**Hand-over after the visit to the media-preparation lab**

They fill and dose nutrient media by hand and want a bench-top peristaltic pump with a touch screen. We can sell the same pump to other labs, about 200 a year.

What they need:

- **Flow:** up to 10 L/min and down to 10 mL/min, in both directions, against 1.5 bar. It runs up to 8 hours a day.
- **Tubes:** their stock is size 73 (9.6 mm bore, 16.2 mm outside) and size 82 (12.7 and 19.3 mm). The wall is 3.3 mm and varies by 0.1 mm either way between batches, and the user must be able to correct for that. Only the tube may touch the liquid. They autoclave it at 121 °C, off the pump.
- **Tube change:** under a minute, in gloves, without tools, with no more than 60 N of hand force. The tube must not creep while pumping. Liquid must not run back when the pump stops.
- **Space:** 290 mm wide, 460 mm deep and 360 mm high under a shelf, without plugs. This also holds while the head is open.
- **Mass:** 20 kg at most. One person carries it between benches.
- **Connections:** 220 V through their usual IEC C13 lead. The plant controller's two leads end in 15-pin D-sub plugs.
- **Surroundings:** IP31. It is wiped with water and 70% ethanol. Tubes do burst, and a spill must not reach the drive.
- **Later:** they want to add a second, identical head in front of the first. The two may share the drive's output.

**Money:** factory cost of 1,800 euro each, and no more than 10,000 euro for tooling in total.

The designer's answer:

**What the tube asks of the machine**

1. **Loads.** I take 400 N as the force with which a size 82 tube pushes back as it shuts, and 4 N·m as the torque to drive the rollers over it. Both are estimates to be tested. Pressure needs little of that torque: 0.15 N/mm² × 20,800 mm³ / 2π = 0.5 N·m. Kneading the wall takes the rest. For the hand I design the opening parts for 80 N.

**Ten litres a minute from a 12.7 mm bore**

2. **Three rollers, 24 mm across, on a 30 mm radius.** With a 5.2 mm gap at mid-setting the track radius is 30 + 12 + 5.2 = 47.2 mm, and the tube's centreline runs at 37.55 mm. Each roller blanks about its own diameter of bore. A turn therefore gives (236 − 3 × 24) mm × 127 mm² = 20.8 mL, or 12.5 L/min at 600 rpm.
   - A 25 mm radius gives 16.8 mL and 10.1 L/min, with no reserve.
   - Two rollers need a track of over 180°, which would close under the rotor and could not lift off it.
   - Four rollers cut the flow to 10.7 L/min.

3. **A track of 124°.** The rollers stand 120° apart, so the next one seals before the last lets go. That pinch also stops backflow at rest.

**Opening wide enough for a 19.3 mm tube, in half a turn**

4. **A block on an eccentric.** The track is cut in a block that slides up a dovetail. A camshaft turns in the block, and its cam is held in a recess of the head base. Half a turn of the lever lifts the block by twice the 16 mm throw, 32 mm. That leaves about 24 mm between the tube clamps and the guides. A 12 mm throw would leave 16 mm, too little for the tube. A screw with 1.25 mm pitch would need 26 turns, too slow in gloves.

5. **Staying put.** Shut, the cam lies 3° past dead centre, so the tube's force holds it. Open, an O-ring drags on the camshaft.

6. **Correcting the squeeze.** Two 3.3 mm walls in a 5.3 mm gap are squeezed by 1.3 mm. An M8 × 0.75 screw bears on the cam, and a pin limits it to 336°. The gap at the top of the track runs from 4.85 to 5.55 mm at rest. Its middle lies 0.1 mm below 5.3 because the head may stretch by about 0.2 mm under load: a range centred on 5.3 would leave 0.35 − 0.2 = 0.15 mm for a thin wall, which needs 0.2.

7. **Holding the tube.** At each side a sprung slider presses the tube into a ribbed V, with about 45 N on size 82 and 30 N on size 73. At a friction of 0.4 on two sides that holds 36 and 24 N. The pressure pulls with 0.15 × 127 = 19 N and 0.15 × 72 = 11 N.

**From a sheet-metal case to a true-running rotor**

8. **Servo gearmotor, 400 W, 5:1.** It gives 6.1 N·m at 600 rpm. The same power without a gear, at 3,000 rpm, gives only 400 / 314 = 1.3 N·m. At 10 mL/min the rotor turns at 0.5 rpm and the motor at 2.4 rpm, which calls for an encoder.

9. **Alignment past the front wall.** The wall's 7 mm holes let M6 screws wander by 0.5 mm, too much for a jaw coupling. So an aluminium guard sits on the gearbox's boss, and its 54.96 mm nose enters a 55 mm register in the head. Posts and standoffs clamp the wall between them, but the wall centres nothing.

10. **A second head.** The rotor shaft has a tang behind and a matching slot in front. Another head plugs in and takes screws 70 mm longer.

**Fitting in 290 × 460 × 360 mm**

11. **Power supply beside the motor.** Lengthwise behind the motor, its 215 mm would make the pump at least 538 mm deep. Across the case it would leave 20 mm for its wires. To make room beside the motor, the drive axis sits 28 mm left of centre. On the centreline the 238 mm case would have to grow to 294 mm.

12. **Screen above the head.** Beside the 164 mm head, the 142 mm panel makes 306 mm. Above it, the panel leans back 35° to face a standing user. Upright, it would put the handle at 373 mm, too high for the shelf.
   - One handle runs across the case just behind the screen, with 189 mm for two hands and 45 mm below it for gloved fingers. Two handles lengthwise behind the screen would have the centre of mass in front of them, so the pump would tip forward when lifted. At 325 mm high they would leave only 18 mm for fingers.

**A burst tube and a wet cloth**

13. **Spills leave early.** Two channels, 10.5 × 8 mm, drain the head at its lowest point. What passes the rear bearing drips from a slot in the guard, 3 mm in front of the case. Foam seals the guard to the wall and the cover to the wall tops. One unbroken film covers screen and keys. Vent slots are 2.2 mm wide, below the 2.5 mm probe of IP3X.

**No dies at 200 a year**

14. **Head: milled aluminium 6061-T6, chromed.** A die for any one of its three large parts would use up the tooling money. Stainless steel would add about 0.45 L × 5.2 kg/L = 2.3 kg in the base's plate alone, and take 18 kg past 20.

15. **Case: 1.5 mm stainless 304,** laser-cut, folded or rolled. The motor bracket stays dry, so it is 6 mm zinc-plated steel.

16. **Moving parts.** Shaft, camshaft, lever, adjuster and roller pins are turned from 17-4PH, bought aged and cut as sold. The cam is hardened 420. Rollers are 304 on sealed ball bearings, because they spin at 42 / 12 × 600 = 2,100 rpm for hours. Guides and clamps are milled acetal.

**Bought parts**

- Gearmotor, servo drive, 48 V 480 W supply, touch display, 92 mm fan
- C14 inlet, fuse holder, two-pole rocker switch, two 15-pin D-sub sockets
- Jaw coupling hub and spider, bearings, O-ring, feet, foam tape, screws, clinch nuts, pins

**Order of assembly**

1. Weld the earth stud and clinch the nuts into the chassis. Fit feet, display, control board, films and rear fittings.
2. Build gearmotor, bracket, guard, gasket and posts on the bench, and slide them in from the left.
3. Fit standoffs, head plate, servo drive and the supply on its tray. Wire and earth them.
4. Fit handle and seals to the cover, and close the case with eight screws.
5. Press bearings into the rollers, and pin the rollers between the discs on the shaft.
6. Put guides, rotor and front support on the head base. Slide in the block with its clamps, then add cam, lever, adjuster and drive hub.
7. Mesh the coupling and fix the head with three M6 screws. Test earth, insulation and flow.

**Check against the brief**

| Target | Verdict |
|---|---|
| 10 L/min | 12.5 worked; to be tested |
| 10 mL/min, both directions | to be tested |
| 1.5 bar, no backflow | track 124° for rollers at 120°; seal to be tested |
| 8 hours a day | to be tested |
| Tubes 73 and 82 | 24 mm between clamps and guides for a 19.3 mm tube; the way in past the front support to be tested |
| Only the tube touches the liquid | met: one unbroken tube runs through the head; it comes out for the autoclave, and silicone stands 121 °C |
| Wall ±0.1 mm | met by sums at the top of the track, missed by 0.025 mm at its ends: needs ±0.2 mm of gap about 5.3; for a thin wall 5.3 − 4.85 = 0.45, less about 0.2 of stretch under load, leaves 0.25, and for a thick one there is 5.55 − 5.3 = 0.25; 60° to each side, where one roller hands over to the next, screw and stretch count only half, so the gap under load runs from 5.2 − 0.175 + 0.1 = 5.125 to 5.2 + 0.175 + 0.1 = 5.475, and 5.1 to 5.5 is needed; a thin wall is still squeezed by 6.4 − 5.125 = 1.275 there, and that seal is to be tested; the stretch is to be tested, as more than 0.25 would miss at the top too; to cure the ends, the screw must become M8 × 1, with cam recess and pin groove to suit: 168 / 360 × 1 mm / 2 = 0.233, so the gap there runs from 5.067 to 5.533 |
| Change under a minute, no tools | to be tested |
| 60 N by hand | about 45 N estimated; to be tested |
| Tube does not creep | 36 N against the pressure's 19, 24 against 11; friction and the rollers' pull to be tested |
| 290 mm wide | met: 261 with the lever open, 244 shut |
| 460 mm deep | met: 410 |
| 360 mm high | met: 352; the swinging lever stays below the handle |
| 20 kg | met: 18; carrying by one person to be tested |
| C13 lead, D-sub plugs | met for fit: a C14 inlet and two 15-pin sockets; the controller's pin assignment and signal levels must be asked of the lab before the sockets are wired |
| IP31 | case openings 2.2 mm at most; drip to be tested |
| Wiping with water and ethanol | to be tested |
| Spills kept from the drive | to be tested |
| Second head | plugs in, but missed on size, mass and tube change: the pump is then 480 mm deep and weighs about 23 kg; the front head covers the rear head's tube opening; two size 82 tubes at full load need 8 N·m and the drive gives 6.1. No cheap change cures all of this, so a question to the lab: would a second pump do instead? |
| 1,800 euro, 10,000 euro tooling | not costed; milled head, folded case and bought drive save dies, but parts, labour and tooling must be priced before release |

**Trade-offs, the first not acceptable as it stands**

- No switch stops the rotor when the head is opened: missed. The user must stop the pump first. A sealed switch at the pressure block must cut the motor's power as soon as the block lifts further than squeeze screw and stretch can move it. It must prevent any start until the block is down again and a new start command comes, since the plant controller may still be calling for flow; the stopping time has to be tested. Still to be worked out are the switch's place on the head, a relay that breaks the drive's 7 A at 48 V, and a sealed way through the front wall for the switch's lead.
- The handle stands about 15 mm behind the pump's centre of mass, because the cover's front seal lies just ahead of it. The pump therefore hangs about 4° nose down. It must be carried with both hands.
- The squeeze knob is stiff on a shut tube, so its screw also has a screwdriver slot.

The model below still lacks the head switch and the M8 × 1 squeeze screw. It cannot be released until both are in, the cost is worked out, and the lab has answered the questions about the second head and the controller's signals.

design.py (build123d, millimetres) builds the pieces and their assembly, and ends with product, the parts list, where each made piece names the folder of its shop programs. Its other words: bodies: what moves as one, the first standing still; joins: how the copies of a body hold; joints: a tree, each at 0 in the pose drawn; stops: copies that meet at the end of a range; loops: pins that close a linkage; followers: pushed along until they touch; springs: their two ends; order: each copy with the way it comes from, and how far; show: about six seconds of the product at work; along: threaded on before the wire is fixed; yearly: how many are made in a year; spec: the ratings, loads, sizes and flows of such a product; harnesses: wires and cables with their ends, holds and runs, cut to length. Part 1 of 3:

FILE: design.py
"""Bench peristaltic pump: a stainless drive with touch screen, and a three-roller head that a lever opens."""
from math import asin, atan2, cos, degrees, dist, radians, sin, sqrt, tan

from build123d import *


# Case: x across, y from the cover's front edge, z from the bench
CASE_W, CASE_D, CASE_TOP, FOOT_H = 238, 297, 300, 18
SHEET, BEND_R, FLANGE, RELIEF, COVER_PLAY = 1.5, 1.5, 21, 1.5, 0.3
COVER_R = 9 * SHEET  # the tightest corner that the rolls give
LEAN, COVER_KNEE, VISOR, HEEL = 35, 205, 6, 17
FRONT_Y, REAR_Y, KNEE_Z, WALL_TOP = 3, 294, 202, 296.5
FOAM, FOAM_GAP, SEAL_W = 3, 2, 9  # closed-cell seals, free and fitted
INNER_X, FLOOR_Z, OUTER_R = CASE_W / 2 - SHEET, FOOT_H + SHEET, BEND_R + SHEET
SIDE_X, COVER_SCREWS = INNER_X - COVER_PLAY, [(13, 55), (61, 264), (284, 266), (284, 55)]
FEET = [(x, y) for x in (-95, 95) for y in (21, 262)]
HANDLE_Y, HANDLE_SPAN, HANDLE_H, HANDLE_W, HANDLE_T, HANDLE_R, HANDLE_TAP = 83, 196, 52, 18, 7, 8, 8  # as near the centre of mass as the front seal allows
BACKING = (208, 20, 6)
SCREEN_UP, SCREEN, GLASS = 62, (71, 52), (77, 64)
OVERLAY, FILM, WINDOW_T, KEY_D, KEY_RISE, KEY_HOLE = (142, 78), 0.3, 0.1, 16, 0.3, 20
KEYS = [(x, y) for x in (-55, 55) for y in (-13.5, 13.5)]
KEY_LEGS = [(x, y) for x in (-6.25, 6.25) for y in (-2.5, 2.5)]
DISPLAY_POSTS, DISPLAY_DEPTH, DISPLAY_SOCKET = [(x, y) for x in (-46, 46) for y in (-28, 28)], 6, -29
BOARD, BOARD_T, BOARD_NOTCH, BOARD_DEPTH = (140, 80), 1.6, (22, 18), 12
BOARD_POSTS = [(x, y) for x in (-65, 65) for y in (-33, 33)]
FAN_AT, FAN_PITCH, FAN_BORE = (-15, 203), 82.5, 88  # rear fittings, by x and z
INLET_AT, FUSE_AT, SWITCH_AT, REMOTE_AT = (71, 76), (23, 76), (-81, 76), [(71, 155), (71, 120)]
INLET_PITCH, INLET_PINS, REMOTE_PITCH = 40, {"L": (-7, -2), "N": (7, -2), "PE": (0, 2)}, 33.3  # IEC 60320 C14 inlet, DA-15 sockets
FUSE_FLAT = 5.3  # keeps the holder from turning
SWITCH_CUT, POLES, TAB_X, TAB, ROCKER_Z, ROCKER_TILT = (28.5, 22), (5.5, -5.5), 10, (0.8, 6.3), 1.1, 8
SWITCH_TABS = [(x, y) for y in POLES for x in (TAB_X, 0)]  # live in and out, neutral in and out
BLADE_Z, BLADE_H, BLADE_ARM, BEAD_R, CONTACT_R, CONTACT_L = -12.4, 4.5, 6.2, 1, 0.6, 4.8  # a blade rocks on the edge of each middle tab
BLADE_TILT = degrees(asin((ROCKER_Z - BLADE_Z) * sin(radians(ROCKER_TILT)) / BLADE_H)) - ROCKER_TILT
BEAD_REACH = BLADE_H * sin(radians(BLADE_TILT)) / sin(radians(ROCKER_TILT))  # from the rocker's pivot to the bead on a blade's top
BARREL_L, PLUNGER_D, PLUNGER_TRAVEL = 7.5, 4, 1
CLICK_D, CLICK_WIRE, CLICK_L, CLICK_FREE = 3, 0.4, 7, 11  # the spring in each plunger, 10 active coils
EARTH_AT, EARTH_RINGS, TIE_MOUNT_AT = (62, 262), (FLOOR_Z + 1.5, FLOOR_Z + 6), (-30, 250)
VENT_W, VENT_PITCH = 2.2, 4.5  # IP3X: no opening passes a 2.5 probe
VENTS = [(VENT_PITCH * k - 28, y) for k in range(-7, 8) for y in (115, 155, 195)]
TRAY_X, TRAY_END, TRAY_TOP, TRAY_FOOT, TRAY_RIB, EAR_W, EAR_Z = 42, 226, 180, 26, 32, 23, (55, 147)
TRAY_SCREWS, TRAY_TIES, EAR_SCREWS = [(58, 57), (58, 202), (22, 213)], [120, 210], [(28, z) for z in (EAR_Z[0] + 8, EAR_Z[1] - 8)]
SUPPLY_AT, SUPPLY_HOLES = (120, 105), [(x, y) for x in (-75, 75) for y in (-25, 25)]
SUPPLY_TERMINALS = [9.5 * k - 49.75 for k in range(9)]  # L, N, earth, three minus, three plus
DRIVER_AT, DRIVER_PITCH = (-88, 160), 112

# Head: x across and y up from the rotor's axis, z forward from the head plate
HEAD_X, AXIS_Z = -28, 101
HEAD_HALF, HEAD_BOTTOM, HEAD_CORNER = 82, -75, 46
BASE_T, TUBE_Z, SUPPORT_Z, BLOCK_Z, FACE_Z = 20, 36, 52, 58, 70
BLOCK_BOTTOM, ARCH_GAP, BLOCK_BEVEL, SUPPORT_BEVELS = 4, 2, (16, 6), [(8, 9), (7, 3)]  # bevels: width, depth
ARCH_Z, SUPPORT_LEAD = SUPPORT_Z - 1, 3  # the block, cocked by the tube, still passes behind the support
DRAIN_W, DRAIN_H, DRAIN_ISLAND = 35, 8, 14
HEAD_SCREWS, LUG_R, LUG_DRAFT = [(-69, -33), (69, -33), (0, -68)], 6, 15
BODY_SCREWS, BODY_DOWELS, DOWEL_DRILL = [(-30, -58), (30, -58)], [(-52, -46), (52, -46)], 4.8
DOVETAIL_HALF, DOVETAIL_H, DOVETAIL_Y, DOVETAIL_R, SLIDE_PLAY = 36, 5, 52, 6.5, 0.1  # plated and greased
TUBE_D, TUBE_WALL = 19.3, 3.3  # pump tube 82; tube 73 has the same wall
ROLLER_D, ROLLER_L, ROLLER_ORBIT, SQUEEZE_GAP = 24, 31, 30, 5.2  # the gap at mid-setting; the head stretches under load
TRACK_R = ROLLER_ORBIT + ROLLER_D / 2 + SQUEEZE_GAP  # about 21 mL a turn with tube 82: 12 L/min at 600 rpm
DISC_D, DISC_T, DISC_BORE, DISC_SPAN, DISC_RECESS, ROTOR_ROOM, ROTOR_POSE = 80, 6, 20, 33, 85, 45, 10
DISC_Z, PIN_SEAT, PIN_COLLAR, PIN_PLAY = (TUBE_Z - DISC_SPAN / 2 - DISC_T, TUBE_Z + DISC_SPAN / 2), 7, 10, 0.1
ROLLER_PINS = [(ROLLER_ORBIT * cos(radians(a)), ROLLER_ORBIT * sin(radians(a))) for a in (90, 210, 330)]
SHAFT_BEARING, ROLLER_BEARING, BEARING_Z, END_PLAY = (17, 30, 7), (8, 16, 5), (5, 60), 0.3  # 6903 and 688, stainless with rubber seals
BEARING_SEAT, SHAFT_END, SHAFT_HOLE, STACK_SLOT = SHAFT_BEARING[1] + 0.01, 68, 22, (6, 8)
TAIL_D, TANG_T, TANG_Z = 16, STACK_SLOT[0] - 0.6, SHAFT_END - FACE_Z + 0.5  # a stacked head's tang has the play of its screws
SHAFT_TAIL = TANG_Z - STACK_SLOT[1]
CAM_Y, CAM_D, CAM_Z, THROW, PAST_CENTRE, CAMSHAFT_D = 67, 48, (2, 11.5), 16, 3, 16
CAM_FLOOR, CAM_CEILING, CAM_ROOM = CAM_Y + THROW - CAM_D / 2 - 0.4, CAM_Y + THROW + CAM_D / 2 + 0.2, 12
SWING, LEVER_RISE, LIFT = 180, 7, 2 * THROW * cos(radians(PAST_CENTRE))  # open, tube 82 passes between block and front support
SLOT_Z, SLOT_R, LEVER_Z, LEVER_D, LEVER_SEAT, LEVER_END, GRIP_L = (35, 50), 4, 40.5, 10, 6, 87, 24
RING, RING_Z, RING_GROOVE = (11, 3), 28, (11.3, 3.8)  # an O-ring drags on the camshaft
CAM_BORE, CAMSHAFT_END, CAM_SET, CAM_PIN = 10, 54, Rot(Z=-PAST_CENTRE - LEVER_RISE), Location((0, 0, 6.5), (-90, 0, 0))
ADJUSTER_Z, ADJUSTER_TIP, ADJUSTER_PITCH, ADJUSTER_TURN, CROWN = 7.5, CAM_Y + THROW + CAM_D / 2, 0.75, (-168, 168), 122  # sets the gap from 4.85 to 5.55
STOP_PIN, KNOB_Y, KNOB_H, KNOB_PIN = (3.3, 117.5), 123, 18, 8
ADJUSTER_GROOVE = [STOP_PIN[1] + side + ADJUSTER_PITCH * turn / 360 for side, turn in zip((-1, 1), ADJUSTER_TURN)]
ADJUSTER_NECK, ADJUSTER_TOP, ADJUSTER_SLOT, PLUG_Y, PLUG_D = 4.2, KNOB_Y + KNOB_H - 3, (1.6, 2), 112, 2
GUIDE_X, GUIDE_Y, GUIDE_R, GUIDE_GAP, GUIDE_WALL, GUIDE_PIN = (60, 84), (-27, 3), 13, 20, 5, (68, -4.5)
TUBE_Y, TUBE_END = -6, 76  # the tube lies in a ribbed V inside each guide
SADDLE_Y, SADDLE_GROOVES, GROOVE_W, GROOVE_D, GROOVE_Y = TUBE_Y - TUBE_D / sqrt(2), (2, 5.5, 9, 12.5), 2, 18, -9
CLAMP_X, CLAMP_T, CLAMP_W, CLAMP_LUG, CLAMP_ROOM, CLAMP_TRAVEL = 70, 8, 13, 2.5, (14, 44), (-6.5, 1.5)
CLAMP_VEE, CLAMP_LIP, CLAMP_LIP_Y = 120, 3, 7
CLAMP_TOP, SPRING_D, SPRING_WIRE, SPRING_L, SPRING_FREE = CLAMP_ROOM[1] - CLAMP_TRAVEL[1], 9, 1.2, 21, 34  # about 45 N on tube 82 and 30 N on tube 73

# Drive
PLATE_T, STANDOFF_L, POST_L, POST_D, BRACKET_T = 6, 24, 30, 15, 6
STANDOFF_FLATS = (13, 8)  # across, long
POSTS = [(x, y) for x in (-55, 55) for y in (-55, 55)]
MOTOR_W, MOTOR_L, GEARBOX_L, MOTOR_FLANGE, MOTOR_BOSS, MOTOR_PCD, MOTOR_SHAFT = 60, 100, 78, 6, 50, 70, (16, 37)  # servo flange 60
MOTOR_HOLES = [(x * MOTOR_PCD / sqrt(8), y * MOTOR_PCD / sqrt(8)) for x in (-1, 1) for y in (-1, 1)]
MOTOR_OUTLETS = [(0, MOTOR_W / 2 + 9, -GEARBOX_L - z) for z in (55, 75)]  # for the leads of winding and encoder
BRACKET_W, BRACKET_FOOT, REGISTER_D, REGISTER_H, GUARD_D, GUARD_FLANGE = 132, 45, 55, 3, 64, (80, 10)
GUARD_HOLE, WEEP_Y, WEEP_Z, WEEP_W = REGISTER_D + 0.5, -22, -24, 2
HUB_D, HUB_L, HUB_GAP, JAW_L, HUB_Z, DRIVE_HUB_L, TANG_SCREW = 40, 25, 16, 14, 2, 17, 7.5  # jaw coupling 19
HEAD_Y, BRACKET_Y = FRONT_Y - STANDOFF_L - PLATE_T, FRONT_Y + SHEET + POST_L
WALL_Z, BRACKET_Z = HEAD_Y - FRONT_Y - SHEET, HEAD_Y - BRACKET_Y  # the two ends of the posts, behind the head
BRACKET_SCREWS = [(HEAD_X + x, BRACKET_Y + 33) for x in (-45, 45)]

# Frames; the z of each wall points out of the case
FOLD = [(REAR_Y, WALL_TOP), (REAR_Y, FOOT_H + HEEL), (REAR_Y - HEEL, FOOT_H), (FRONT_Y, FOOT_H), (FRONT_Y, KNEE_Z),
        (FRONT_Y + (WALL_TOP - KNEE_Z) * tan(radians(LEAN)), WALL_TOP)]
WALLS = [Plane((0, *a), (1, 0, 0), (0, a[1] - b[1], b[0] - a[0])) for a, b in zip(FOLD, FOLD[1:])]
WALL_L = [dist(a, b) for a, b in zip(FOLD, FOLD[1:])]
FLANGE_ENDS = {0: (16, 16, 6, 10), 2: (8, 8, 24, 24), 3: (7, 7, 5, 8), 4: (5, 8, 16, 16)}  # set-back of root and tip, at each end
HEAD = Location((HEAD_X, HEAD_Y, AXIS_Z), (90, 0, 0))
ROTOR = HEAD * Rot(Z=ROTOR_POSE)
MOTOR = HEAD * Pos(0, 0, BRACKET_Z - BRACKET_T)
MOTOR_TIE = MOTOR * Location((0, 16, -GEARBOX_L - MOTOR_L), (0, 180, 0))
CAMSHAFT = HEAD * Location((0, CAM_Y), LEVER_RISE)
CAM, LEVER = CAMSHAFT * CAM_SET, CAMSHAFT * Location((0, 0, LEVER_Z), (0, 90, 0))
ADJUSTER = HEAD * Location((0, 0, ADJUSTER_Z), (-90, 0, 0))
PANEL = WALLS[4].location * Pos(0, SCREEN_UP)
CONTROL = PANEL * Location((0, 0, -BOARD_DEPTH), (0, 180, 0))
SUPPLY = Plane((TRAY_X + SHEET, *SUPPLY_AT), (0, 1, 0), (1, 0, 0)).location
DRIVER = Location((*DRIVER_AT, FLOOR_Z), -90)
FAN, INLET, FUSE, SWITCH, *REMOTES = [Plane((x, REAR_Y, z), (-1, 0, 0), (0, 1, 0)).location
                                      for x, z in (FAN_AT, INLET_AT, FUSE_AT, SWITCH_AT, *REMOTE_AT)]
SWITCH *= Rot(Z=90)  # up is on
ROCKER = SWITCH * Location((0, 0, ROCKER_Z), (0, -ROCKER_TILT, 0))
PLUNGERS = [ROCKER * Location((0, y, 0), (0, 180, 0)) for y in POLES]
BLADES = [SWITCH * Location((0, y, BLADE_Z), (0, BLADE_TILT, 0)) for y in POLES]
ROLLERS = [ROTOR * Pos(*p, TUBE_Z - ROLLER_L / 2) for p in ROLLER_PINS]
FAN_HOLES = [(x * FAN_PITCH / 2, y * FAN_PITCH / 2) for x in (-1, 1) for y in (-1, 1)]
HANDLE_SCREWS = [(s * HANDLE_SPAN / 2, HANDLE_Y) for s in (-1, 1)]
DRIVER_SCREWS = [(DRIVER_AT[0], DRIVER_AT[1] + y * DRIVER_PITCH / 2) for y in (-1, 1)]
GUIDE_PINS = [(-GUIDE_PIN[0], GUIDE_PIN[1]), GUIDE_PIN]
FLIP, CUT, ON_FLOOR = Rot(Y=180), Mode.SUBTRACT, (Align.CENTER, Align.CENTER, Align.MIN)
level = Plane.XY.offset


def rounded(*corners):
    """A polygon through (x, y) or (x, y, corner radius)."""
    with BuildSketch(mode=Mode.PRIVATE) as shape:
        with BuildLine():
            Polyline(*[c[:2] for c in corners], close=True)
        make_face()
        for x, y, radius in (c for c in corners if len(c) == 3):
            fillet(shape.vertices().sort_by_distance((x, y))[0], radius)
    return shape.sketch


def symmetric(*half):
    """The same, from its right half."""
    return rounded(*half, *[(-c[0], *c[1:]) for c in reversed(half) if c[0]])


def turned(*profile):
    """A solid of revolution about z, through (diameter, z)."""
    with BuildPart(mode=Mode.PRIVATE) as body:
        with BuildSketch(Plane.XZ):
            Polygon(*[(d / 2, z) for d, z in profile], align=None)
        revolve(axis=Axis.Z)
    return body.part


def bore(d, start, end, places=((0, 0),), plane=Plane.XY):
    """Flat-bottomed or through holes along the plane's z, in the piece being built."""
    with Locations(*[plane.location * Pos(x, y, (start + end) / 2) for x, y in places]):
        Cylinder(d / 2, abs(end - start), mode=CUT)


def lead_in(d, z, way, places=((0, 0),), size=0.5):
    """Chamfers the mouths of holes that run from z in this way."""
    with Locations(*[Location((x, y, z), (90 - 90 * way, 0, 0)) for x, y in places]):
        Cone(d / 2 + size, d / 2, size, align=ON_FLOOR, mode=CUT)


def reamed(d, start, depth, places):
    """Blind dowel holes; the drill goes deeper than the reamer."""
    bore(d, start, start + depth, places)
    bore(DOWEL_DRILL, start, start + 1.1 * depth, places)


def block(size, *places, mode=Mode.ADD):
    """Boxes that stand on the places, in the piece being built."""
    with Locations(*places):
        Box(*size, align=ON_FLOOR, mode=mode)


def angle_section(leg_x, leg_y, t, radius):
    """Sheet bent square, its outer corner at the origin."""
    return rounded((0, 0, radius + t), (leg_x, 0), (leg_x, t), (t, t, radius), (t, leg_y), (0, leg_y))


# ---------------------------------------------------------------- case

def make_chassis():
    half = INNER_X - FOAM_GAP  # the brake's punch just fits between the flanges
    with BuildPart() as chassis:
        with BuildSketch(Plane.YZ) as section:
            with BuildLine():
                Polyline(*FOLD)
                offset(amount=SHEET, side=Side.RIGHT)
            make_face()
            for corner in FOLD[1:-1]:
                fillet(section.vertices().sort_by_distance(corner)[1], BEND_R)
                fillet(section.vertices().sort_by_distance(corner)[0], OUTER_R)
        extrude(amount=half, both=True)
        for top in (WALLS[0].location * Rot(Z=180), WALLS[4].location * Pos(0, WALL_L[4])):  # corners under the cover's bends
            with BuildSketch(Plane(top)):
                Rectangle(CASE_W, 2 * COVER_R)
                add(symmetric((half, -30), (half, 0, COVER_R - SHEET - FOAM_GAP)), mode=CUT)
            extrude(amount=-SHEET, mode=CUT)
        for wall, (root0, tip0, root1, tip1) in FLANGE_ENDS.items():
            with BuildSketch(WALLS[wall]):  # bend reliefs
                with Locations(*[(s * SIDE_X, (WALL_L[wall] + root0 - root1) / 2) for s in (-1, 1)]):
                    Rectangle(2 * OUTER_R + 1, WALL_L[wall] - root0 - root1 + 2 * RELIEF)
            extrude(amount=-SHEET, mode=CUT)
            with BuildPart(mode=Mode.PRIVATE) as flanges:
                with BuildSketch(Plane((SIDE_X, 0, 0), (-1, 0, 0), (0, -1, 0))):
                    add(angle_section(2 * OUTER_R, FLANGE, SHEET, BEND_R))
                extrude(amount=-WALL_L[wall])
                with BuildSketch(Plane.YZ):
                    Polygon((root0, 0), (root0, -OUTER_R), (tip0, -FLANGE), (WALL_L[wall] - tip1, -FLANGE),
                            (WALL_L[wall] - root1, -OUTER_R), (WALL_L[wall] - root1, 0), align=None)
                extrude(amount=CASE_W, mode=Mode.INTERSECT)
                mirror(about=Plane.YZ)
            add(WALLS[wall].location * flanges.part)
        bore(5.4, -INNER_X, INNER_X, COVER_SCREWS, Plane.YZ)
        with BuildSketch(level(FOOT_H)):
            for d, places in ((6.4, FEET), (6.6, BRACKET_SCREWS), (4.5, TRAY_SCREWS), (5.4, DRIVER_SCREWS)):
                with Locations(*places):
                    Circle(d / 2)
            with Locations(*VENTS):
                SlotOverall(34, VENT_W, rotation=90)
        extrude(amount=SHEET, mode=CUT)
        with BuildSketch(Plane(HEAD).offset(HEAD_Y - FRONT_Y)):
            Circle(REGISTER_D / 2 + 0.5)
            with Locations(*POSTS):
                Circle(3.5)
        with BuildSketch(Plane(PANEL)):
            Rectangle(GLASS[0] + 2, GLASS[1] + 2)
            with Locations(*KEYS):
                Circle(KEY_HOLE / 2)
            with Locations(*DISPLAY_POSTS, *BOARD_POSTS):
                Circle(2.1)
        with BuildSketch(Plane(FAN)):
            for x in (VENT_PITCH * k for k in range(-9, 10)):
                with Locations((x, 0)):
                    SlotOverall(round(sqrt(FAN_BORE ** 2 - 4 * x ** 2)), VENT_W, rotation=90)
            with Locations(*FAN_HOLES):
                Circle(2.25)
        with BuildSketch(Plane(INLET)):
            RectangleRounded(27.5, 20, 2)
            with GridLocations(INLET_PITCH, 0, 2, 1):
                Circle(1.7)
        with BuildSketch(*map(Plane, REMOTES)):
            RectangleRounded(27, 11.4, 2)
            with GridLocations(REMOTE_PITCH, 0, 2, 1):
                Circle(1.6)
        with BuildSketch(Plane(FUSE)):
            Circle(6.1)
            split(bisect_by=Plane.YZ.offset(FUSE_FLAT + 0.1), keep=Keep.BOTTOM)
        with BuildSketch(Plane(SWITCH)):
            Rectangle(*SWITCH_CUT)
        extrude(amount=-SHEET, mode=CUT)
    return chassis.part


def make_cover():
    brow = (CASE_TOP - VISOR - COVER_KNEE) * tan(radians(LEAN))
    with BuildPart() as cover:
        with BuildSketch(Plane.XZ):
            add(symmetric((CASE_W / 2, FOOT_H), (CASE_W / 2, CASE_TOP, COVER_R)))
            add(symmetric((INNER_X, 0), (INNER_X, CASE_TOP - SHEET, COVER_R - SHEET)), mode=CUT)
        extrude(amount=-CASE_D)
        with BuildSketch(Plane.YZ):
            add(rounded((0, FOOT_H, 8), (CASE_D - HEEL, FOOT_H, 8), (CASE_D, FOOT_H + HEEL, 8), (CASE_D, CASE_TOP + 1),
                        (brow, CASE_TOP + 1), (brow, CASE_TOP - VISOR), (0, COVER_KNEE, 15)))
        extrude(amount=CASE_W, both=True, mode=Mode.INTERSECT)
        bore(5, -CASE_W, CASE_W, COVER_SCREWS, Plane.YZ)
        bore(4.5, CASE_TOP - SHEET, CASE_TOP, HANDLE_SCREWS)
    return cover.part


def make_cover_seal():
    """Stuck under the cover; the top edge of a wall sinks into it."""
    with BuildPart() as seal:
        with BuildSketch(Plane.XZ):
            for inset, mode in ((SHEET, Mode.ADD), (SHEET + FOAM, CUT)):
                add(symmetric((CASE_W / 2 - inset, CASE_TOP - COVER_R - 1), (CASE_W / 2 - inset, CASE_TOP - inset, COVER_R - inset)), mode=mode)
        extrude(amount=SEAL_W / 2, both=True)
    return seal.part


def make_handle():
    with BuildPart() as handle:
        with BuildSketch(Plane.XZ):
            add(symmetric(((HANDLE_SPAN + HANDLE_T) / 2, 0), ((HANDLE_SPAN + HANDLE_T) / 2, HANDLE_H, HANDLE_R + HANDLE_T / 2)))
            add(symmetric(((HANDLE_SPAN - HANDLE_T) / 2, 0), ((HANDLE_SPAN - HANDLE_T) / 2, HANDLE_H - HANDLE_T, HANDLE_R - HANDLE_T / 2)), mode=CUT)
        extrude(amount=HANDLE_W / 2, both=True)
        for d, depth in ((4, HANDLE_TAP), (3.3, HANDLE_TAP + 2)):
            bore(d, 0, depth, [(-HANDLE_SPAN / 2, 0), (HANDLE_SPAN / 2, 0)])
    return handle.part


def make_backing_bar():
    """Takes the pull of the handle out to the cover's sides."""
    with BuildPart() as bar:
        with BuildSketch():
            RectangleRounded(*BACKING[:2], 4)
        extrude(amount=BACKING[2])
        bore(4.5, 0, BACKING[2], [(-HANDLE_SPAN / 2, 0), (HANDLE_SPAN / 2, 0)])
    return bar.part


def make_window_film():
    """One unbroken clear film under the overlay; it seals the screen's cut-out and the key holes."""
    with BuildPart() as film:
        with BuildSketch():
            RectangleRounded(*OVERLAY, 5)
        extrude(amount=WINDOW_T)
    return film.part


def overlay_outline():
    with BuildSketch(mode=Mode.PRIVATE) as film:
        RectangleRounded(*OVERLAY, 5)
        RectangleRounded(*SCREEN, 1, mode=CUT)
    return film.sketch


def key_dome():
    return turned((0, 0), (KEY_D + 2 * KEY_RISE, 0), (KEY_D, KEY_RISE), (0, KEY_RISE))


def make_overlay():
    with BuildPart() as overlay:
        extrude(overlay_outline(), FILM)
        for z, mode in ((FILM, Mode.ADD), (0, CUT)):  # embossed keys
            with Locations(*[(x, y, z) for x, y in KEYS]):
                add(key_dome(), mode=mode)
    return overlay.part


def make_supply_tray():
    """Its ear is screwed to the motor bracket, and its rib stands on a foot of its own."""
    front, rear, rib_z = BRACKET_Y + BEND_R, TRAY_END - OUTER_R, FLOOR_Z + 2 * OUTER_R
    with BuildPart() as tray:
        block((SHEET, rear - front, TRAY_TOP - rib_z), (TRAY_X + SHEET / 2, (front + rear) / 2, rib_z))
        with BuildSketch(Plane((TRAY_X, (front + rear) / 2, FLOOR_Z), (1, 0, 0), (0, -1, 0))):
            add(angle_section(TRAY_FOOT, FLANGE, SHEET, BEND_R))
        extrude(amount=(rear - front) / 2 - 11, both=True)  # its ends clear the brake's die
        with BuildSketch(Plane((TRAY_X + SHEET, BRACKET_Y - SHEET, EAR_Z[1]), (-1, 0, 0), (0, 0, -1))):
            add(angle_section(EAR_W, 2 * OUTER_R, SHEET, BEND_R))
        extrude(amount=EAR_Z[1] - EAR_Z[0])
        with BuildSketch(Plane((TRAY_X + SHEET, TRAY_END, rib_z), (-1, 0, 0), (0, 0, 1))):
            add(angle_section(TRAY_RIB, 2 * OUTER_R, SHEET, BEND_R))
        extrude(amount=EAR_Z[1] - rib_z)
        with BuildSketch(Plane((TRAY_X + SHEET - TRAY_RIB, TRAY_END, FLOOR_Z), (0, -1, 0), (-1, 0, 0))):
            add(angle_section(FLANGE, FLANGE, SHEET, BEND_R))
        extrude(amount=2 * OUTER_R - TRAY_RIB)
        bore(5.4, FLOOR_Z, FLOOR_Z + SHEET, TRAY_SCREWS)
        bore(5.4, 0, SHEET, EAR_SCREWS, Plane.XZ.offset(-BRACKET_Y))
        bore(4.5, -SHEET, 0, SUPPLY_HOLES, Plane(SUPPLY))
        with BuildSketch(Plane.YZ.offset(TRAY_X)):  # slots for cable ties
            with Locations(*[(y, TRAY_TOP - 5) for y in TRAY_TIES]):
                SlotOverall(8, 3)
        extrude(amount=SHEET, mode=CUT)
    return tray.part


def make_control_board():
    with BuildPart() as board:
        with BuildSketch():
            Rectangle(*BOARD)
            with Locations((0, -BOARD[1] / 2)):  # the display's plug passes here
                RectangleRounded(BOARD_NOTCH[0], 2 * BOARD_NOTCH[1], 2, mode=CUT)
        extrude(amount=BOARD_T)
        bore(3.2, 0, BOARD_T, BOARD_POSTS)
        bore(1.3, 0, BOARD_T, [(x + u, y + v) for x, y in KEYS for u, v in KEY_LEGS])
    return board.part


# ---------------------------------------------------------------- drive

def make_motor_bracket():
    with BuildPart() as bracket:
        with BuildSketch(Plane.YZ.offset(HEAD_X)):
            with Locations((BRACKET_Y, FLOOR_Z)):
                add(angle_section(BRACKET_FOOT, AXIS_Z + BRACKET_W / 2 - FLOOR_Z, BRACKET_T, BRACKET_T))
        extrude(amount=BRACKET_W / 2, both=True)
        for d, places in ((GUARD_HOLE, [(0, 0)]), (5.5, MOTOR_HOLES), (6.6, POSTS)):
            bore(d, 0, BRACKET_T, places, Plane(MOTOR))
        bore(5, FLOOR_Z, FLOOR_Z + BRACKET_T, BRACKET_SCREWS)
        bore(4.5, 0, -BRACKET_T, EAR_SCREWS, Plane.XZ.offset(-BRACKET_Y))
    return bracket.part


def make_head_plate():
    with BuildPart() as plate:
        with BuildSketch():
            add(symmetric((HEAD_HALF, HEAD_BOTTOM, HEAD_CORNER), (HEAD_HALF, 108, 60)))
            Circle(GUARD_HOLE / 2, mode=CUT)
        extrude(amount=-PLATE_T)
        bore(6, -PLATE_T, 0, HEAD_SCREWS)
        with Locations(*POSTS):
            CounterSinkHole(3.3, 6.7, counter_sink_angle=90)
    return plate.part


def make_sleeve(inside, outside, length):
    with BuildPart() as sleeve:
        Cylinder(outside / 2, length, align=ON_FLOOR)
        bore(inside, 0, length)
    return sleeve.part


def flats(across, start, length):
    """A pair of flats on the round piece being built."""
    block((10, 20, length), *[(s * (across / 2 + 5), 0, start) for s in (-1, 1)], mode=CUT)


def make_standoff():  # tapped M6
    across, length = STANDOFF_FLATS
    with BuildPart() as standoff:
        add(make_sleeve(6, POST_D, STANDOFF_L))
        flats(across, STANDOFF_L - length, length)
    return standoff.part


def make_coupling_guard():
    """A bell housing: its bore sits on the gearbox's boss and its nose in the head's back, so both shafts are in line."""
    nose, tip, shoulder, back = REGISTER_D - 0.04, REGISTER_H - 0.5, WALL_Z - FOAM_GAP, BRACKET_Z - BRACKET_T + 0.5
    flange, neck = GUARD_FLANGE[0], BRACKET_Z + GUARD_FLANGE[1]
    with BuildPart() as guard:
        add(turned((MOTOR_BOSS, back), (REGISTER_D, back), (REGISTER_D, BRACKET_Z), (flange, BRACKET_Z), (flange, neck), (GUARD_D, neck),
                   (GUARD_D, shoulder), (nose, shoulder), (nose, tip - 0.5), (nose - 1, tip), (MOTOR_BOSS, tip)))
        bore(5, BRACKET_Z, neck, MOTOR_HOLES)
        block((GUARD_D, 10, WEEP_W), (0, WEEP_Y - 5, WEEP_Z), mode=CUT)  # a leak drips out here, in front of the case
    return guard.part


def make_wall_gasket():
    return make_sleeve(REGISTER_D, GUARD_D, FOAM)


def make_drive_hub():
    """The coupling's front half: bored for the tail of the head's shaft, and slotted for its tang."""
    with BuildPart() as hub:
        Cylinder(HUB_D / 2, DRIVE_HUB_L, align=ON_FLOOR)
        with BuildSketch(level(DRIVE_HUB_L)):
            add(jaws())
        extrude(amount=JAW_L)
        bore(TAIL_D, 0, HUB_Z - TANG_Z)
        with BuildSketch():
            SlotCenterToCenter(TAIL_D, STACK_SLOT[0], rotation=90)
        extrude(amount=HUB_Z - SHAFT_TAIL + 0.5, mode=CUT)
        bore(5, -HUB_D, HUB_D, [(0, TANG_SCREW)], Plane.YZ)
    return hub.part


def make_motor_post():
    return make_sleeve(6.6, POST_D, POST_L)


# ---------------------------------------------------------------- head

def head_outline():
    return symmetric((HEAD_HALF, HEAD_BOTTOM, HEAD_CORNER), (HEAD_HALF, 92, 40), (53, 105, 14), (46, 115, 4), (0, CROWN + 5, 150))


def brow_outline():
    """The block's front wall."""
    return symmetric((HEAD_HALF, HEAD_BOTTOM, HEAD_CORNER), (HEAD_HALF, 88, 38), (0, 117, 120))


def support_outline(grow=0):
    with BuildSketch(mode=Mode.PRIVATE) as shape:
        add(symmetric((HEAD_HALF, HEAD_BOTTOM, HEAD_CORNER), (HEAD_HALF, -1), (0, 58.5, 42)))
        if grow:
            offset(amount=grow, kind=Kind.INTERSECTION)
    return shape.sketch


def lug_outlines():
    """Pads under the heads of the three long screws."""
    with BuildSketch(mode=Mode.PRIVATE) as lugs:
        with Locations(*[Location(p, a) for p, a in zip(HEAD_SCREWS, (90, -90, 180))]):
            add(symmetric(((2 * LUG_R + 10) * tan(radians(30)), -10), (0, 2 * LUG_R, LUG_R)))
    return lugs.sketch


def track_outline():
    """The room under the block: the arched track and its run-outs."""
    with BuildSketch(mode=Mode.PRIVATE) as room:
        Circle(TRACK_R)
        add(symmetric((100, -100), (100, BLOCK_BOTTOM), (65, BLOCK_BOTTOM, 12), (30, 29.5)))
        fillet([v for v in room.vertices() if abs(v.X) < TRACK_R], 10)
    return room.sketch


def clamp_pockets():
    """They guide blade and lug; the corners are relieved for the cutter."""
    neck, (ledge, ceiling) = CLAMP_T / 2 + 0.2, CLAMP_ROOM
    with BuildSketch(mode=Mode.PRIVATE) as pockets:
        with Locations((CLAMP_X, 0)):
            add(symmetric((neck, -5), (neck, ledge), (neck + CLAMP_LUG, ledge), (neck + CLAMP_LUG, ceiling - 1)))
        with Locations((CLAMP_X, ledge + 3.5), (CLAMP_X, ceiling - 3.5)):
            SlotCenterToCenter(2 * (neck + CLAMP_LUG), 7)
        mirror(about=Plane.YZ)
    return pockets.sketch


def cam_recess():
    """The cam wanders sideways in here; under the adjuster a scallop lets it rise as far as the screw allows."""
    with BuildSketch(mode=Mode.PRIVATE) as recess:
        with Locations((-THROW / 2, (CAM_FLOOR + CAM_CEILING) / 2)):
            RectangleRounded(CAM_D + THROW + 4, CAM_CEILING - CAM_FLOOR, 14)
        with Locations((THROW * sin(radians(PAST_CENTRE)), CAM_Y + THROW + 0.5)):
            Circle(CAM_D / 2 + 0.2)
    return recess.sketch


def dovetail_floor():
    """Its lip ends above the track, clear of the tube."""
    half = DOVETAIL_HALF + SLIDE_PLAY
    return symmetric((half, DOVETAIL_Y - DOVETAIL_R, DOVETAIL_R), (half, CROWN + 30, DOVETAIL_R))


def drain_outline():
    """What a split tube spills leaves the rotor's room at its lowest point, on both sides of the bottom screw."""
    with BuildSketch(mode=Mode.PRIVATE) as drain:
        add(symmetric((DRAIN_W / 2, HEAD_BOTTOM - 6, 5), (DRAIN_W / 2, 20 - ROTOR_ROOM, 5)))
        with Locations((0, HEAD_SCREWS[2][1] - 10)):
            SlotCenterToCenter(20, DRAIN_ISLAND, rotation=90, mode=CUT)
    return drain.sketch


def trough(start, end):
    """The wall below the rotor, with a channel for the tube guides; base and support have half each."""
    with BuildPart(mode=Mode.PRIVATE) as wall:
        with BuildSketch(level(start)):
            add(symmetric((HEAD_HALF, HEAD_BOTTOM, HEAD_CORNER), (HEAD_HALF, GUIDE_Y[0] + GUIDE_R)))
            Circle(ROTOR_ROOM, mode=CUT)
        extrude(amount=end - start)
        with BuildSketch(Plane.YZ):
            with Locations((0, TUBE_Z)):
                RectangleRounded(-2 * GUIDE_Y[0], SUPPORT_Z - BASE_T, GUIDE_R)
        extrude(amount=HEAD_HALF + 1, both=True, mode=CUT)
    return wall.part


def make_head_base():
    with BuildPart() as base:
        with BuildSketch():
            add(head_outline())
            with Locations((0, CAM_Y + THROW)):  # the camshaft climbs in this slot
                SlotCenterToCenter(2 * THROW + 1, CAMSHAFT_D + 1, rotation=90, mode=CUT)
        extrude(amount=BASE_T)
        block((CAM_D, CAM_D + 8, CAM_ROOM), (0, CAM_Y + THROW))
        with BuildSketch():
            add(cam_recess())
        extrude(amount=CAM_ROOM, mode=CUT)
        add(trough(BASE_T, TUBE_Z))
        with BuildSketch(level(TUBE_Z)):
            add(drain_outline())
        extrude(amount=-DRAIN_H, mode=CUT)
        with BuildSketch(level(BASE_T - DOVETAIL_H)):
            add(dovetail_floor())
        extrude(amount=DOVETAIL_H, taper=30, mode=CUT)
        bore(DISC_RECESS, DISC_Z[0] - 1, BASE_T)
        bore(BEARING_SEAT, BEARING_Z[0], BASE_T)
        lead_in(BEARING_SEAT, DISC_Z[0] - 1, -1)
        bore(REGISTER_D, 0, REGISTER_H)  # centres the head on the drive
        bore(SHAFT_HOLE, 0, BASE_T)
        bore(6.6, 0, TUBE_Z, HEAD_SCREWS)
        bore(6.6, 0, TUBE_Z, BODY_SCREWS)
        bore(11, 0, TUBE_Z - 6, BODY_SCREWS)
        reamed(4.98, TUBE_Z, -10, BODY_DOWELS)
        reamed(4.98, BASE_T, -12, GUIDE_PINS)
        bore(8, CAM_CEILING - 2, CROWN + 1, plane=Plane((0, 0, ADJUSTER_Z), z_dir=(0, 1, 0)))
        bore(2, 0, BASE_T, [STOP_PIN])
    return base.part


def make_front_support():
    (wide1, deep1), (wide2, deep2) = SUPPORT_BEVELS
    with BuildPart() as support:
        with BuildSketch(level(SUPPORT_Z)):
            add(support_outline())
        extrude(amount=FACE_Z - deep1 - deep2 - SUPPORT_Z)
        chamfer([e for e in support.edges().group_by(Axis.Z)[0] if e.center().Y > 0], SUPPORT_LEAD)
        for wide, deep in SUPPORT_BEVELS:
            extrude(support.faces().sort_by(Axis.Z)[-1], deep, taper=degrees(atan2(wide, deep)))
        with BuildSketch(level(FACE_Z - deep1 - deep2)):
            add(lug_outlines())
            offset(amount=(deep1 + deep2) * tan(radians(LUG_DRAFT)), kind=Kind.INTERSECTION)
        extrude(amount=deep1 + deep2, taper=LUG_DRAFT)
        with BuildSketch():
            add(support_outline())
        extrude(amount=FACE_Z, mode=Mode.INTERSECT)
        add(trough(TUBE_Z, SUPPORT_Z))
        bore(DISC_RECESS, SUPPORT_Z, DISC_Z[1] + DISC_T + 1)
        bore(BEARING_SEAT, SUPPORT_Z, BEARING_Z[1] + SHAFT_BEARING[2] + END_PLAY)  # the front bearing floats
        lead_in(BEARING_SEAT, DISC_Z[1] + DISC_T + 1, 1)
        bore(SHAFT_HOLE, SUPPORT_Z, FACE_Z)
        lead_in(SHAFT_HOLE, FACE_Z, -1, size=0.8)
        bore(6.6, TUBE_Z, FACE_Z, HEAD_SCREWS)
        bore(6, TUBE_Z, TUBE_Z + 13, BODY_SCREWS)
        bore(5, TUBE_Z, TUBE_Z + 16, BODY_SCREWS)
        reamed(5.03, TUBE_Z, 8, BODY_DOWELS)
        lead_in(5.03, TUBE_Z, 1, BODY_DOWELS)
    return support.part


def make_pressure_block():
    back, root = BASE_T + SLIDE_PLAY, BASE_T - DOVETAIL_H + 2 * SLIDE_PLAY
    flank = [(DOVETAIL_HALF - (z - BASE_T + DOVETAIL_H) * tan(radians(30)), z) for z in (root, back)]
    with BuildPart() as shoe:
        with BuildSketch(level(SLOT_Z[1])):
            add(brow_outline())
        extrude(amount=BLOCK_Z - BLOCK_BEVEL[1] - SLOT_Z[1])
        extrude(shoe.faces().sort_by(Axis.Z)[-1], BLOCK_BEVEL[1], taper=degrees(atan2(*BLOCK_BEVEL)))
        with BuildSketch(level(root)):
            add(head_outline())
        extrude(amount=SLOT_Z[1] - root)
        with BuildPart(mode=CUT):  # all but the dovetail
            block((200, 300, back), (0, 0))
            with BuildSketch(Plane.XZ.offset(-DOVETAIL_Y)):
                add(symmetric(*flank))
            extrude(amount=-CROWN, mode=CUT)
        with BuildSketch():
            add(track_outline())
        extrude(amount=BLOCK_Z, mode=CUT)
        with BuildSketch(level(ARCH_Z)):  # the arch over the front support
            add(support_outline(ARCH_GAP))
        extrude(amount=BLOCK_Z, mode=CUT)
        with BuildSketch(Plane(Location((0, CAM_Y), LEVER_RISE) * Plane.YZ.location)):  # the lever's slot; its floor is the stop at both ends
            with Locations((50 - LEVER_D / 2, sum(SLOT_Z) / 2)):
                RectangleRounded(100, SLOT_Z[1] - SLOT_Z[0], SLOT_R)
        extrude(amount=100, both=True, mode=CUT)
        with BuildSketch():
            add(clamp_pockets())
        extrude(amount=TUBE_Z + CLAMP_W / 2 + 0.2, mode=CUT)
        bore(CAMSHAFT_D, 0, CAMSHAFT_END + 1, [(0, CAM_Y)])
        lead_in(CAMSHAFT_D, root, 1, [(0, CAM_Y)], 0.8)
    return shoe.part


def make_label():
    with BuildPart() as label:
        with BuildSketch() as film:
            add(brow_outline())
            offset(amount=-BLOCK_BEVEL[0] - 1)
            add(symmetric((100, -100), (100, 52)), mode=CUT)
            Circle(58, mode=CUT)
            fillet(film.vertices().group_by(Axis.Y)[0], 2)
        extrude(amount=FILM)
    return label.part


def guide_outlines():
    """The sections through the saddle and through the mouth."""
    half, bottom, top, gap = (SUPPORT_Z - BASE_T) / 2 - 0.1, GUIDE_Y[0] + 0.1, GUIDE_Y[1], GUIDE_GAP / 2
    floors = [(gap, SADDLE_Y + gap, 5.2), (0, SADDLE_Y, 5.2)], [(gap, GUIDE_Y[0] + GUIDE_WALL, 9.5)]
    return [symmetric((half, bottom, GUIDE_R), (half, top, 2.5), (gap, top, 2.5), *floor) for floor in floors]


def make_tube_guide():
    with BuildPart() as guide:
        for outline, reach in zip(guide_outlines(), (TUBE_END, GUIDE_X[1])):
            with BuildSketch():
                add(outline)
            extrude(amount=reach - GUIDE_X[0])
        fillet(guide.edges().group_by(Axis.Z)[-1], 1.5)
        for z in SADDLE_GROOVES:
            bore(GROOVE_D, z, z + GROOVE_W, [(0, GROOVE_Y)])
        bore(5.2, -GUIDE_GAP, GUIDE_GAP, [(GUIDE_PIN[1], GUIDE_PIN[0] - GUIDE_X[0])], Plane.YZ)
    return guide.part


def clamp_outline():
    half, tail, mouth = CLAMP_W / 2, TUBE_Z - BASE_T - 0.3, CLAMP_W / 2 - 1
    apex = TUBE_Y + TUBE_D / 2 / sin(radians(CLAMP_VEE / 2))
    tip = apex - mouth / tan(radians(CLAMP_VEE / 2))
    return rounded((-half, tip), (-mouth, tip), (0, apex, 3.5), (mouth, tip), (half, tip), (half, 12, 3.5), (tail, 12), (tail, CLAMP_TOP), (-half, CLAMP_TOP))


def make_tube_clamp():
    """A slider whose notched lip presses the tube into its saddle; x points to the base, and a lug on each face keeps it in the block."""
    with BuildPart() as clamp:
        extrude(clamp_outline(), CLAMP_T / 2 + CLAMP_LUG, both=True)
        for thick, y in ((CLAMP_T, CLAMP_ROOM[0] - CLAMP_TRAVEL[0]), (CLAMP_LIP, CLAMP_LIP_Y)):
            block((40, 40, 10), (0, y - 20, thick / 2), (0, y - 20, -thick / 2 - 10), mode=CUT)
        bore(SPRING_D + 0.5, SPRING_L - CLAMP_ROOM[1], -CLAMP_TOP, plane=Plane.XZ)
    return clamp.part


def make_clamp_spring():
    return make_sleeve(SPRING_D - 2 * SPRING_WIRE, SPRING_D, SPRING_L)


def make_rotor_shaft():
    """The front disc turns freely on a pilot until the three pins have entered it."""
    seat, hub, pilot, tail = SHAFT_BEARING[0] + 0.005, DISC_BORE + 0.04, DISC_BORE - 0.1, TAIL_D - 0.03
    rear, front = BEARING_Z[0] + SHAFT_BEARING[2], BEARING_Z[1]
    with BuildPart() as shaft:
        add(turned((0, SHAFT_TAIL), (tail - 1, SHAFT_TAIL), (tail, SHAFT_TAIL + 0.5), (tail, HUB_Z + 0.5), (seat, HUB_Z + 1.5), (seat, rear),
                   (hub - 0.6, rear), (hub, rear + 1), (hub, DISC_Z[0] + DISC_T), (24, DISC_Z[0] + DISC_T), (24, DISC_Z[1]), (hub, DISC_Z[1]),
                   (hub, DISC_Z[1] + 4), (pilot, DISC_Z[1] + 4.5), (pilot, front), (seat, front), (seat, SHAFT_END - 0.5), (16, SHAFT_END), (0, SHAFT_END)))
        block((STACK_SLOT[0], 20, 10), (0, 0, SHAFT_END - STACK_SLOT[1]), mode=CUT)  # drives a second, stacked head
        flats(TANG_T, SHAFT_TAIL, STACK_SLOT[1])
    return shaft.part


def make_rotor_disc():
    with BuildPart() as disc:
        Cylinder(DISC_D / 2, DISC_T, align=ON_FLOOR)
        chamfer(disc.edges(), 1)
        bore(DISC_BORE, 0, DISC_T)
        lead_in(DISC_BORE, DISC_T, -1)
        bore(PIN_SEAT, 0, DISC_T, ROLLER_PINS)
        lead_in(PIN_SEAT, DISC_T, -1, ROLLER_PINS)
    return disc.part


def make_roller():
    _, seat, wide = ROLLER_BEARING
    with BuildPart() as roller:
        Cylinder(ROLLER_D / 2, ROLLER_L, align=ON_FLOOR)
        bore(seat - 2, 0, ROLLER_L)
        bore(seat - 0.01, 0, wide)
        bore(seat - 0.01, ROLLER_L - wide, ROLLER_L)
        ends = roller.edges().group_by(Axis.Z)
        chamfer(ends[0] + ends[-1], 0.5)
    return roller.part


def make_roller_pin():
    """Its ends are pressed into the discs; the bearings slide on, and its collar keeps the roller in the middle."""
    tight, seat, tip = PIN_SEAT + 0.03, ROLLER_BEARING[0] - 0.01, DISC_SPAN / 2 + DISC_T
    collar, shoulder = ROLLER_L / 2 - ROLLER_BEARING[2] - PIN_PLAY, DISC_SPAN / 2 - PIN_PLAY
    half = [(PIN_COLLAR, collar), (seat, collar), (seat, shoulder), (tight, shoulder), (tight, tip - 1), (tight - 0.6, tip), (0, tip)]
    return turned(*[(d, -z) for d, z in reversed(half)], *half)


def make_camshaft():
    d, spigot, (root, wide) = CAMSHAFT_D - 0.06, CAM_BORE - 0.04, RING_GROOVE
    with BuildPart() as shaft:
        add(turned((0, CAM_Z[0]), (spigot - 1, CAM_Z[0]), (spigot, CAM_Z[0] + 0.5), (spigot, CAM_Z[1]), (d, CAM_Z[1]),
                   (d, RING_Z - wide / 2), (root, RING_Z - wide / 2), (root, RING_Z + wide / 2), (d, RING_Z + wide / 2),
                   (d, CAMSHAFT_END - 0.5), (d - 1, CAMSHAFT_END), (0, CAMSHAFT_END)))
        block((10, 20, LEVER_D + 1), (LEVER_SEAT + 5, 0, SLOT_Z[0]), mode=CUT)
        bore(8, -d, d, [(0, LEVER_Z)], Plane.YZ)
        bore(3, -d, d, plane=Plane(CAM_SET * CAM_PIN))
    return shaft.part


def make_cam():
    with BuildPart() as cam:
        with Locations((0, THROW, CAM_Z[0])):
            Cylinder(CAM_D / 2, CAM_Z[1] - CAM_Z[0], align=ON_FLOOR)
        chamfer(cam.edges(), 0.5)
        bore(CAM_BORE, *CAM_Z)
        bore(3, -CAM_D, 14, plane=Plane(CAM_PIN))
    return cam.part


def make_lever():
    """Screws into the camshaft with M8, and into the grip with M6."""
    a, b = LEVER_SEAT, LEVER_END
    return turned((0, a - 12), (6.4, a - 12), (8, a - 11.2), (8, a - 2.5), (6.4, a - 2.5), (6.4, a), (LEVER_D, a),
                  (LEVER_D, b), (4.7, b), (4.7, b + 2), (6, b + 2), (6, b + 13.3), (4.6, b + 14), (0, b + 14))


def make_grip():
    return turned((6, 0), (12, 0), (13, 0.5), (16, GRIP_L - 4), (11, GRIP_L), (0, GRIP_L), (0, 19), (5, 19), (5, 16), (6, 16))


def make_adjuster_screw():
    """M8 fine, greased; its small tip bears on the cam, a soft plug drags in its thread, and the stop pin lies in its groove."""
    (low, high), neck, top = ADJUSTER_GROOVE, ADJUSTER_NECK, ADJUSTER_TOP
    with BuildPart() as screw:
        add(turned((0, ADJUSTER_TIP), (2, ADJUSTER_TIP), (6.6, ADJUSTER_TIP + 0.4), (8, ADJUSTER_TIP + 1.1), (8, low), (neck, low), (neck, high),
                   (8, high), (8, KNOB_Y), (6.45, KNOB_Y), (6.45, top - 0.5), (5.45, top), (0, top)))
        block((ADJUSTER_SLOT[0], 8, 8), (0, 0, top - ADJUSTER_SLOT[1]), mode=CUT)  # for a screwdriver
        bore(PLUG_D, -4, 4, [(0, PLUG_Y)], Plane.YZ)
        bore(2, -4, 4, [(0, KNOB_Y + KNOB_PIN)], Plane.YZ)
    return screw.part


def make_knob():
    top = KNOB_Y + KNOB_H
    with BuildPart() as knob:
        add(turned((6.5, KNOB_Y), (14.5, KNOB_Y), (14.5, KNOB_Y + 3), (12, KNOB_Y + 4), (12, KNOB_Y + 6), (13.5, KNOB_Y + 6),
                   (13.5, top - 0.5), (12.5, top), (6.5, top)))
        bore(2, -8, 8, [(0, KNOB_Y + KNOB_PIN)], Plane.YZ)
    return knob.part

# ---------------------------------------------------------------- bought parts

def make_tube():
    """The length of the user's tube that lies in the head; it stays round where rollers and clamps flatten it"""
    r, a, turn = TRACK_R - TUBE_D / 2, radians(50), 25
    leave = Vector(r * sin(a), r * cos(a))
    knee = leave + Vector(cos(a), -sin(a)) * ((leave.Y - TUBE_Y - turn * (1 - cos(a))) / sin(a))
    with BuildPart() as tube:
        with BuildLine():
            ThreePointArc((-leave.X, leave.Y), (0, r), leave)
            down = Line(leave, knee)
            bend = JernArc(knee, down % 1, turn, degrees(a))
            mirror([down, bend, Line(bend @ 1, (TUBE_END, TUBE_Y))], Plane.YZ)
        with BuildSketch(Plane.YZ.offset(TUBE_END)):
            with Locations((TUBE_Y, 0)):
                Circle(TUBE_D / 2)
                Circle(TUBE_D / 2 - TUBE_WALL, mode=CUT)
        sweep()
    return tube.part


def make_pan_screw(d, length):  # ISO 7045
    head, high = {3: (5.6, 2.4), 4: (8, 3.1), 5: (9.5, 3.7)}[d]
    with BuildPart() as screw:
        add(turned((0, -length), (d, -length), (d, 0), (head, 0), (head, high), (0, high)))
        fillet(screw.edges().group_by(Axis.Z)[-1], 0.6 * high)
        block((d, 0.22 * d, high), *[Location((0, 0, 0.35 * high), a) for a in (0, 90)], mode=CUT)
    return screw.part


def make_socket_screw(d, length, head=(), top=0, key=2.5):
    """ISO 4026 without a head; COUNTERSUNK gives the M6 head to ISO 10642."""
    with BuildPart() as screw:
        add(turned((0, -length), (d - 1.2, -length), (d, 0.6 - length), *(head or [(d, 0)]), (0, top)))
        with BuildSketch(level(top)):
            RegularPolygon(key / 2, 6, major_radius=False)
        extrude(amount=-0.65 * key, mode=CUT)
    return screw.part


def make_cap_screw(d, length):  # ISO 4762
    head = 1.5 * d + 1
    return make_socket_screw(d, length, [(d, 0), (head, 0), (head, 0.9 * d), (0.9 * head, d)], d, d - 1)


COUNTERSUNK = dict(head=[(6, -3.7), (13.4, 0)], key=4)


def make_nut(d, flats, high):
    with BuildPart() as nut:
        with BuildSketch():
            RegularPolygon(flats / 2, 6, major_radius=False)
            Circle(d / 2, mode=CUT)
        extrude(amount=high)
    return nut.part


def make_clinch_nut(d, shank, body):
    return turned((d, -0.9), (shank, -0.9), (shank, 0), (body, 0), (body, 2), (d, 2))


def make_dowel():  # ISO 2338
    return turned((0, 0), (4, 0), (5, 0.5), (5, 15.5), (4, 16), (0, 16))


def make_spring_pin(d, length, lead=0.45):  # ISO 8752, as fitted
    with BuildPart() as pin:
        add(turned((0.6 * d, -length), (0.8 * d, -length), (d, lead - length), (d, -lead), (0.8 * d, 0), (0.6 * d, 0)))
        block((0.12 * d, d, length), (0, -d / 2, -length), mode=CUT)
    return pin.part


def make_key():  # DIN 6885 A
    with BuildPart() as key:
        with BuildSketch(Plane.XZ.offset(-5)):
            SlotOverall(20, 5, rotation=90)
        extrude(amount=-5)
    return key.part


def sectors(count, start, inner, half_angle):
    with BuildSketch(mode=Mode.PRIVATE) as ring:
        with PolarLocations(0, count, start):
            Polygon((0, 0), (40, -40 * tan(radians(half_angle))), (40, 40 * tan(radians(half_angle))), align=None)
        Circle(HUB_D / 2, mode=Mode.INTERSECT)
        Circle(inner, mode=CUT)
    return ring.sketch


def jaws():
    return sectors(3, 0, 13, 14.7)


def make_coupling_hub():
    with BuildPart() as hub:
        add(make_sleeve(MOTOR_SHAFT[0], HUB_D, HUB_L))
        with BuildSketch(level(HUB_L)):
            add(jaws())
        extrude(amount=JAW_L)
        block((5, 10.3, HUB_L), (0, 5.15), mode=CUT)
        for way in ((1, 0, 0), (0, 1, 0)):
            bore(5, 0, HUB_D / 2, plane=Plane((0, 0, 12), z_dir=way))
    return hub.part


def make_spider():
    with BuildPart() as spider:
        with BuildSketch(level(HUB_L + 2)):
            add(sectors(6, 30, 9, 15))
            Circle(12.7)
            Circle(9, mode=CUT)
        extrude(amount=12)
    return spider.part


def make_motor():
    """Servo motor and planetary gearbox, sold as one."""
    with BuildPart() as motor:
        block((MOTOR_W, MOTOR_W, MOTOR_FLANGE), (0, 0, -MOTOR_FLANGE))
        block((MOTOR_W, MOTOR_W, MOTOR_L + 18.5), (0, 0, -GEARBOX_L - MOTOR_L))
        chamfer(motor.edges().filter_by(Axis.Z), 3)
        add(turned((0, -GEARBOX_L), (MOTOR_W - 1, -GEARBOX_L), (MOTOR_W - 1, 0), (MOTOR_BOSS - 0.03, 0), (MOTOR_BOSS - 0.03, 7), (0, 7)))
        block((16, 18, 14), *[(x, y - 9, z - 7) for x, y, z in MOTOR_OUTLETS])
        bore(MOTOR_SHAFT[0] + 0.2, -8, 7)
        bore(5.5, -MOTOR_FLANGE, 0, MOTOR_HOLES)
    return motor.part


def make_motor_shaft():
    d, length = MOTOR_SHAFT
    with BuildPart() as shaft:
        add(turned((0, -7.8), (d, -7.8), (d, length - 0.8), (d - 1.6, length), (0, length)))
        block((5, 6, 25), (0, d / 2, length - 25), mode=CUT)
    return shaft.part


def make_supply():
    with BuildPart() as supply:
        block((198, 115, 50), (-8.5, 0))
        block((215, 115, 1.5), (0, 0))
        block((15, 87, 17), (98, -11.75))
        with Locations(*[(99, y, 17) for y in SUPPLY_TERMINALS]):
            Cylinder(3.3, 2.5, align=ON_FLOOR)
        bore(60, 49, 50, [(-69.5, 0)])
        bore(4, 0, 4, SUPPLY_HOLES)  # a screw may enter 4 at most
    return supply.part
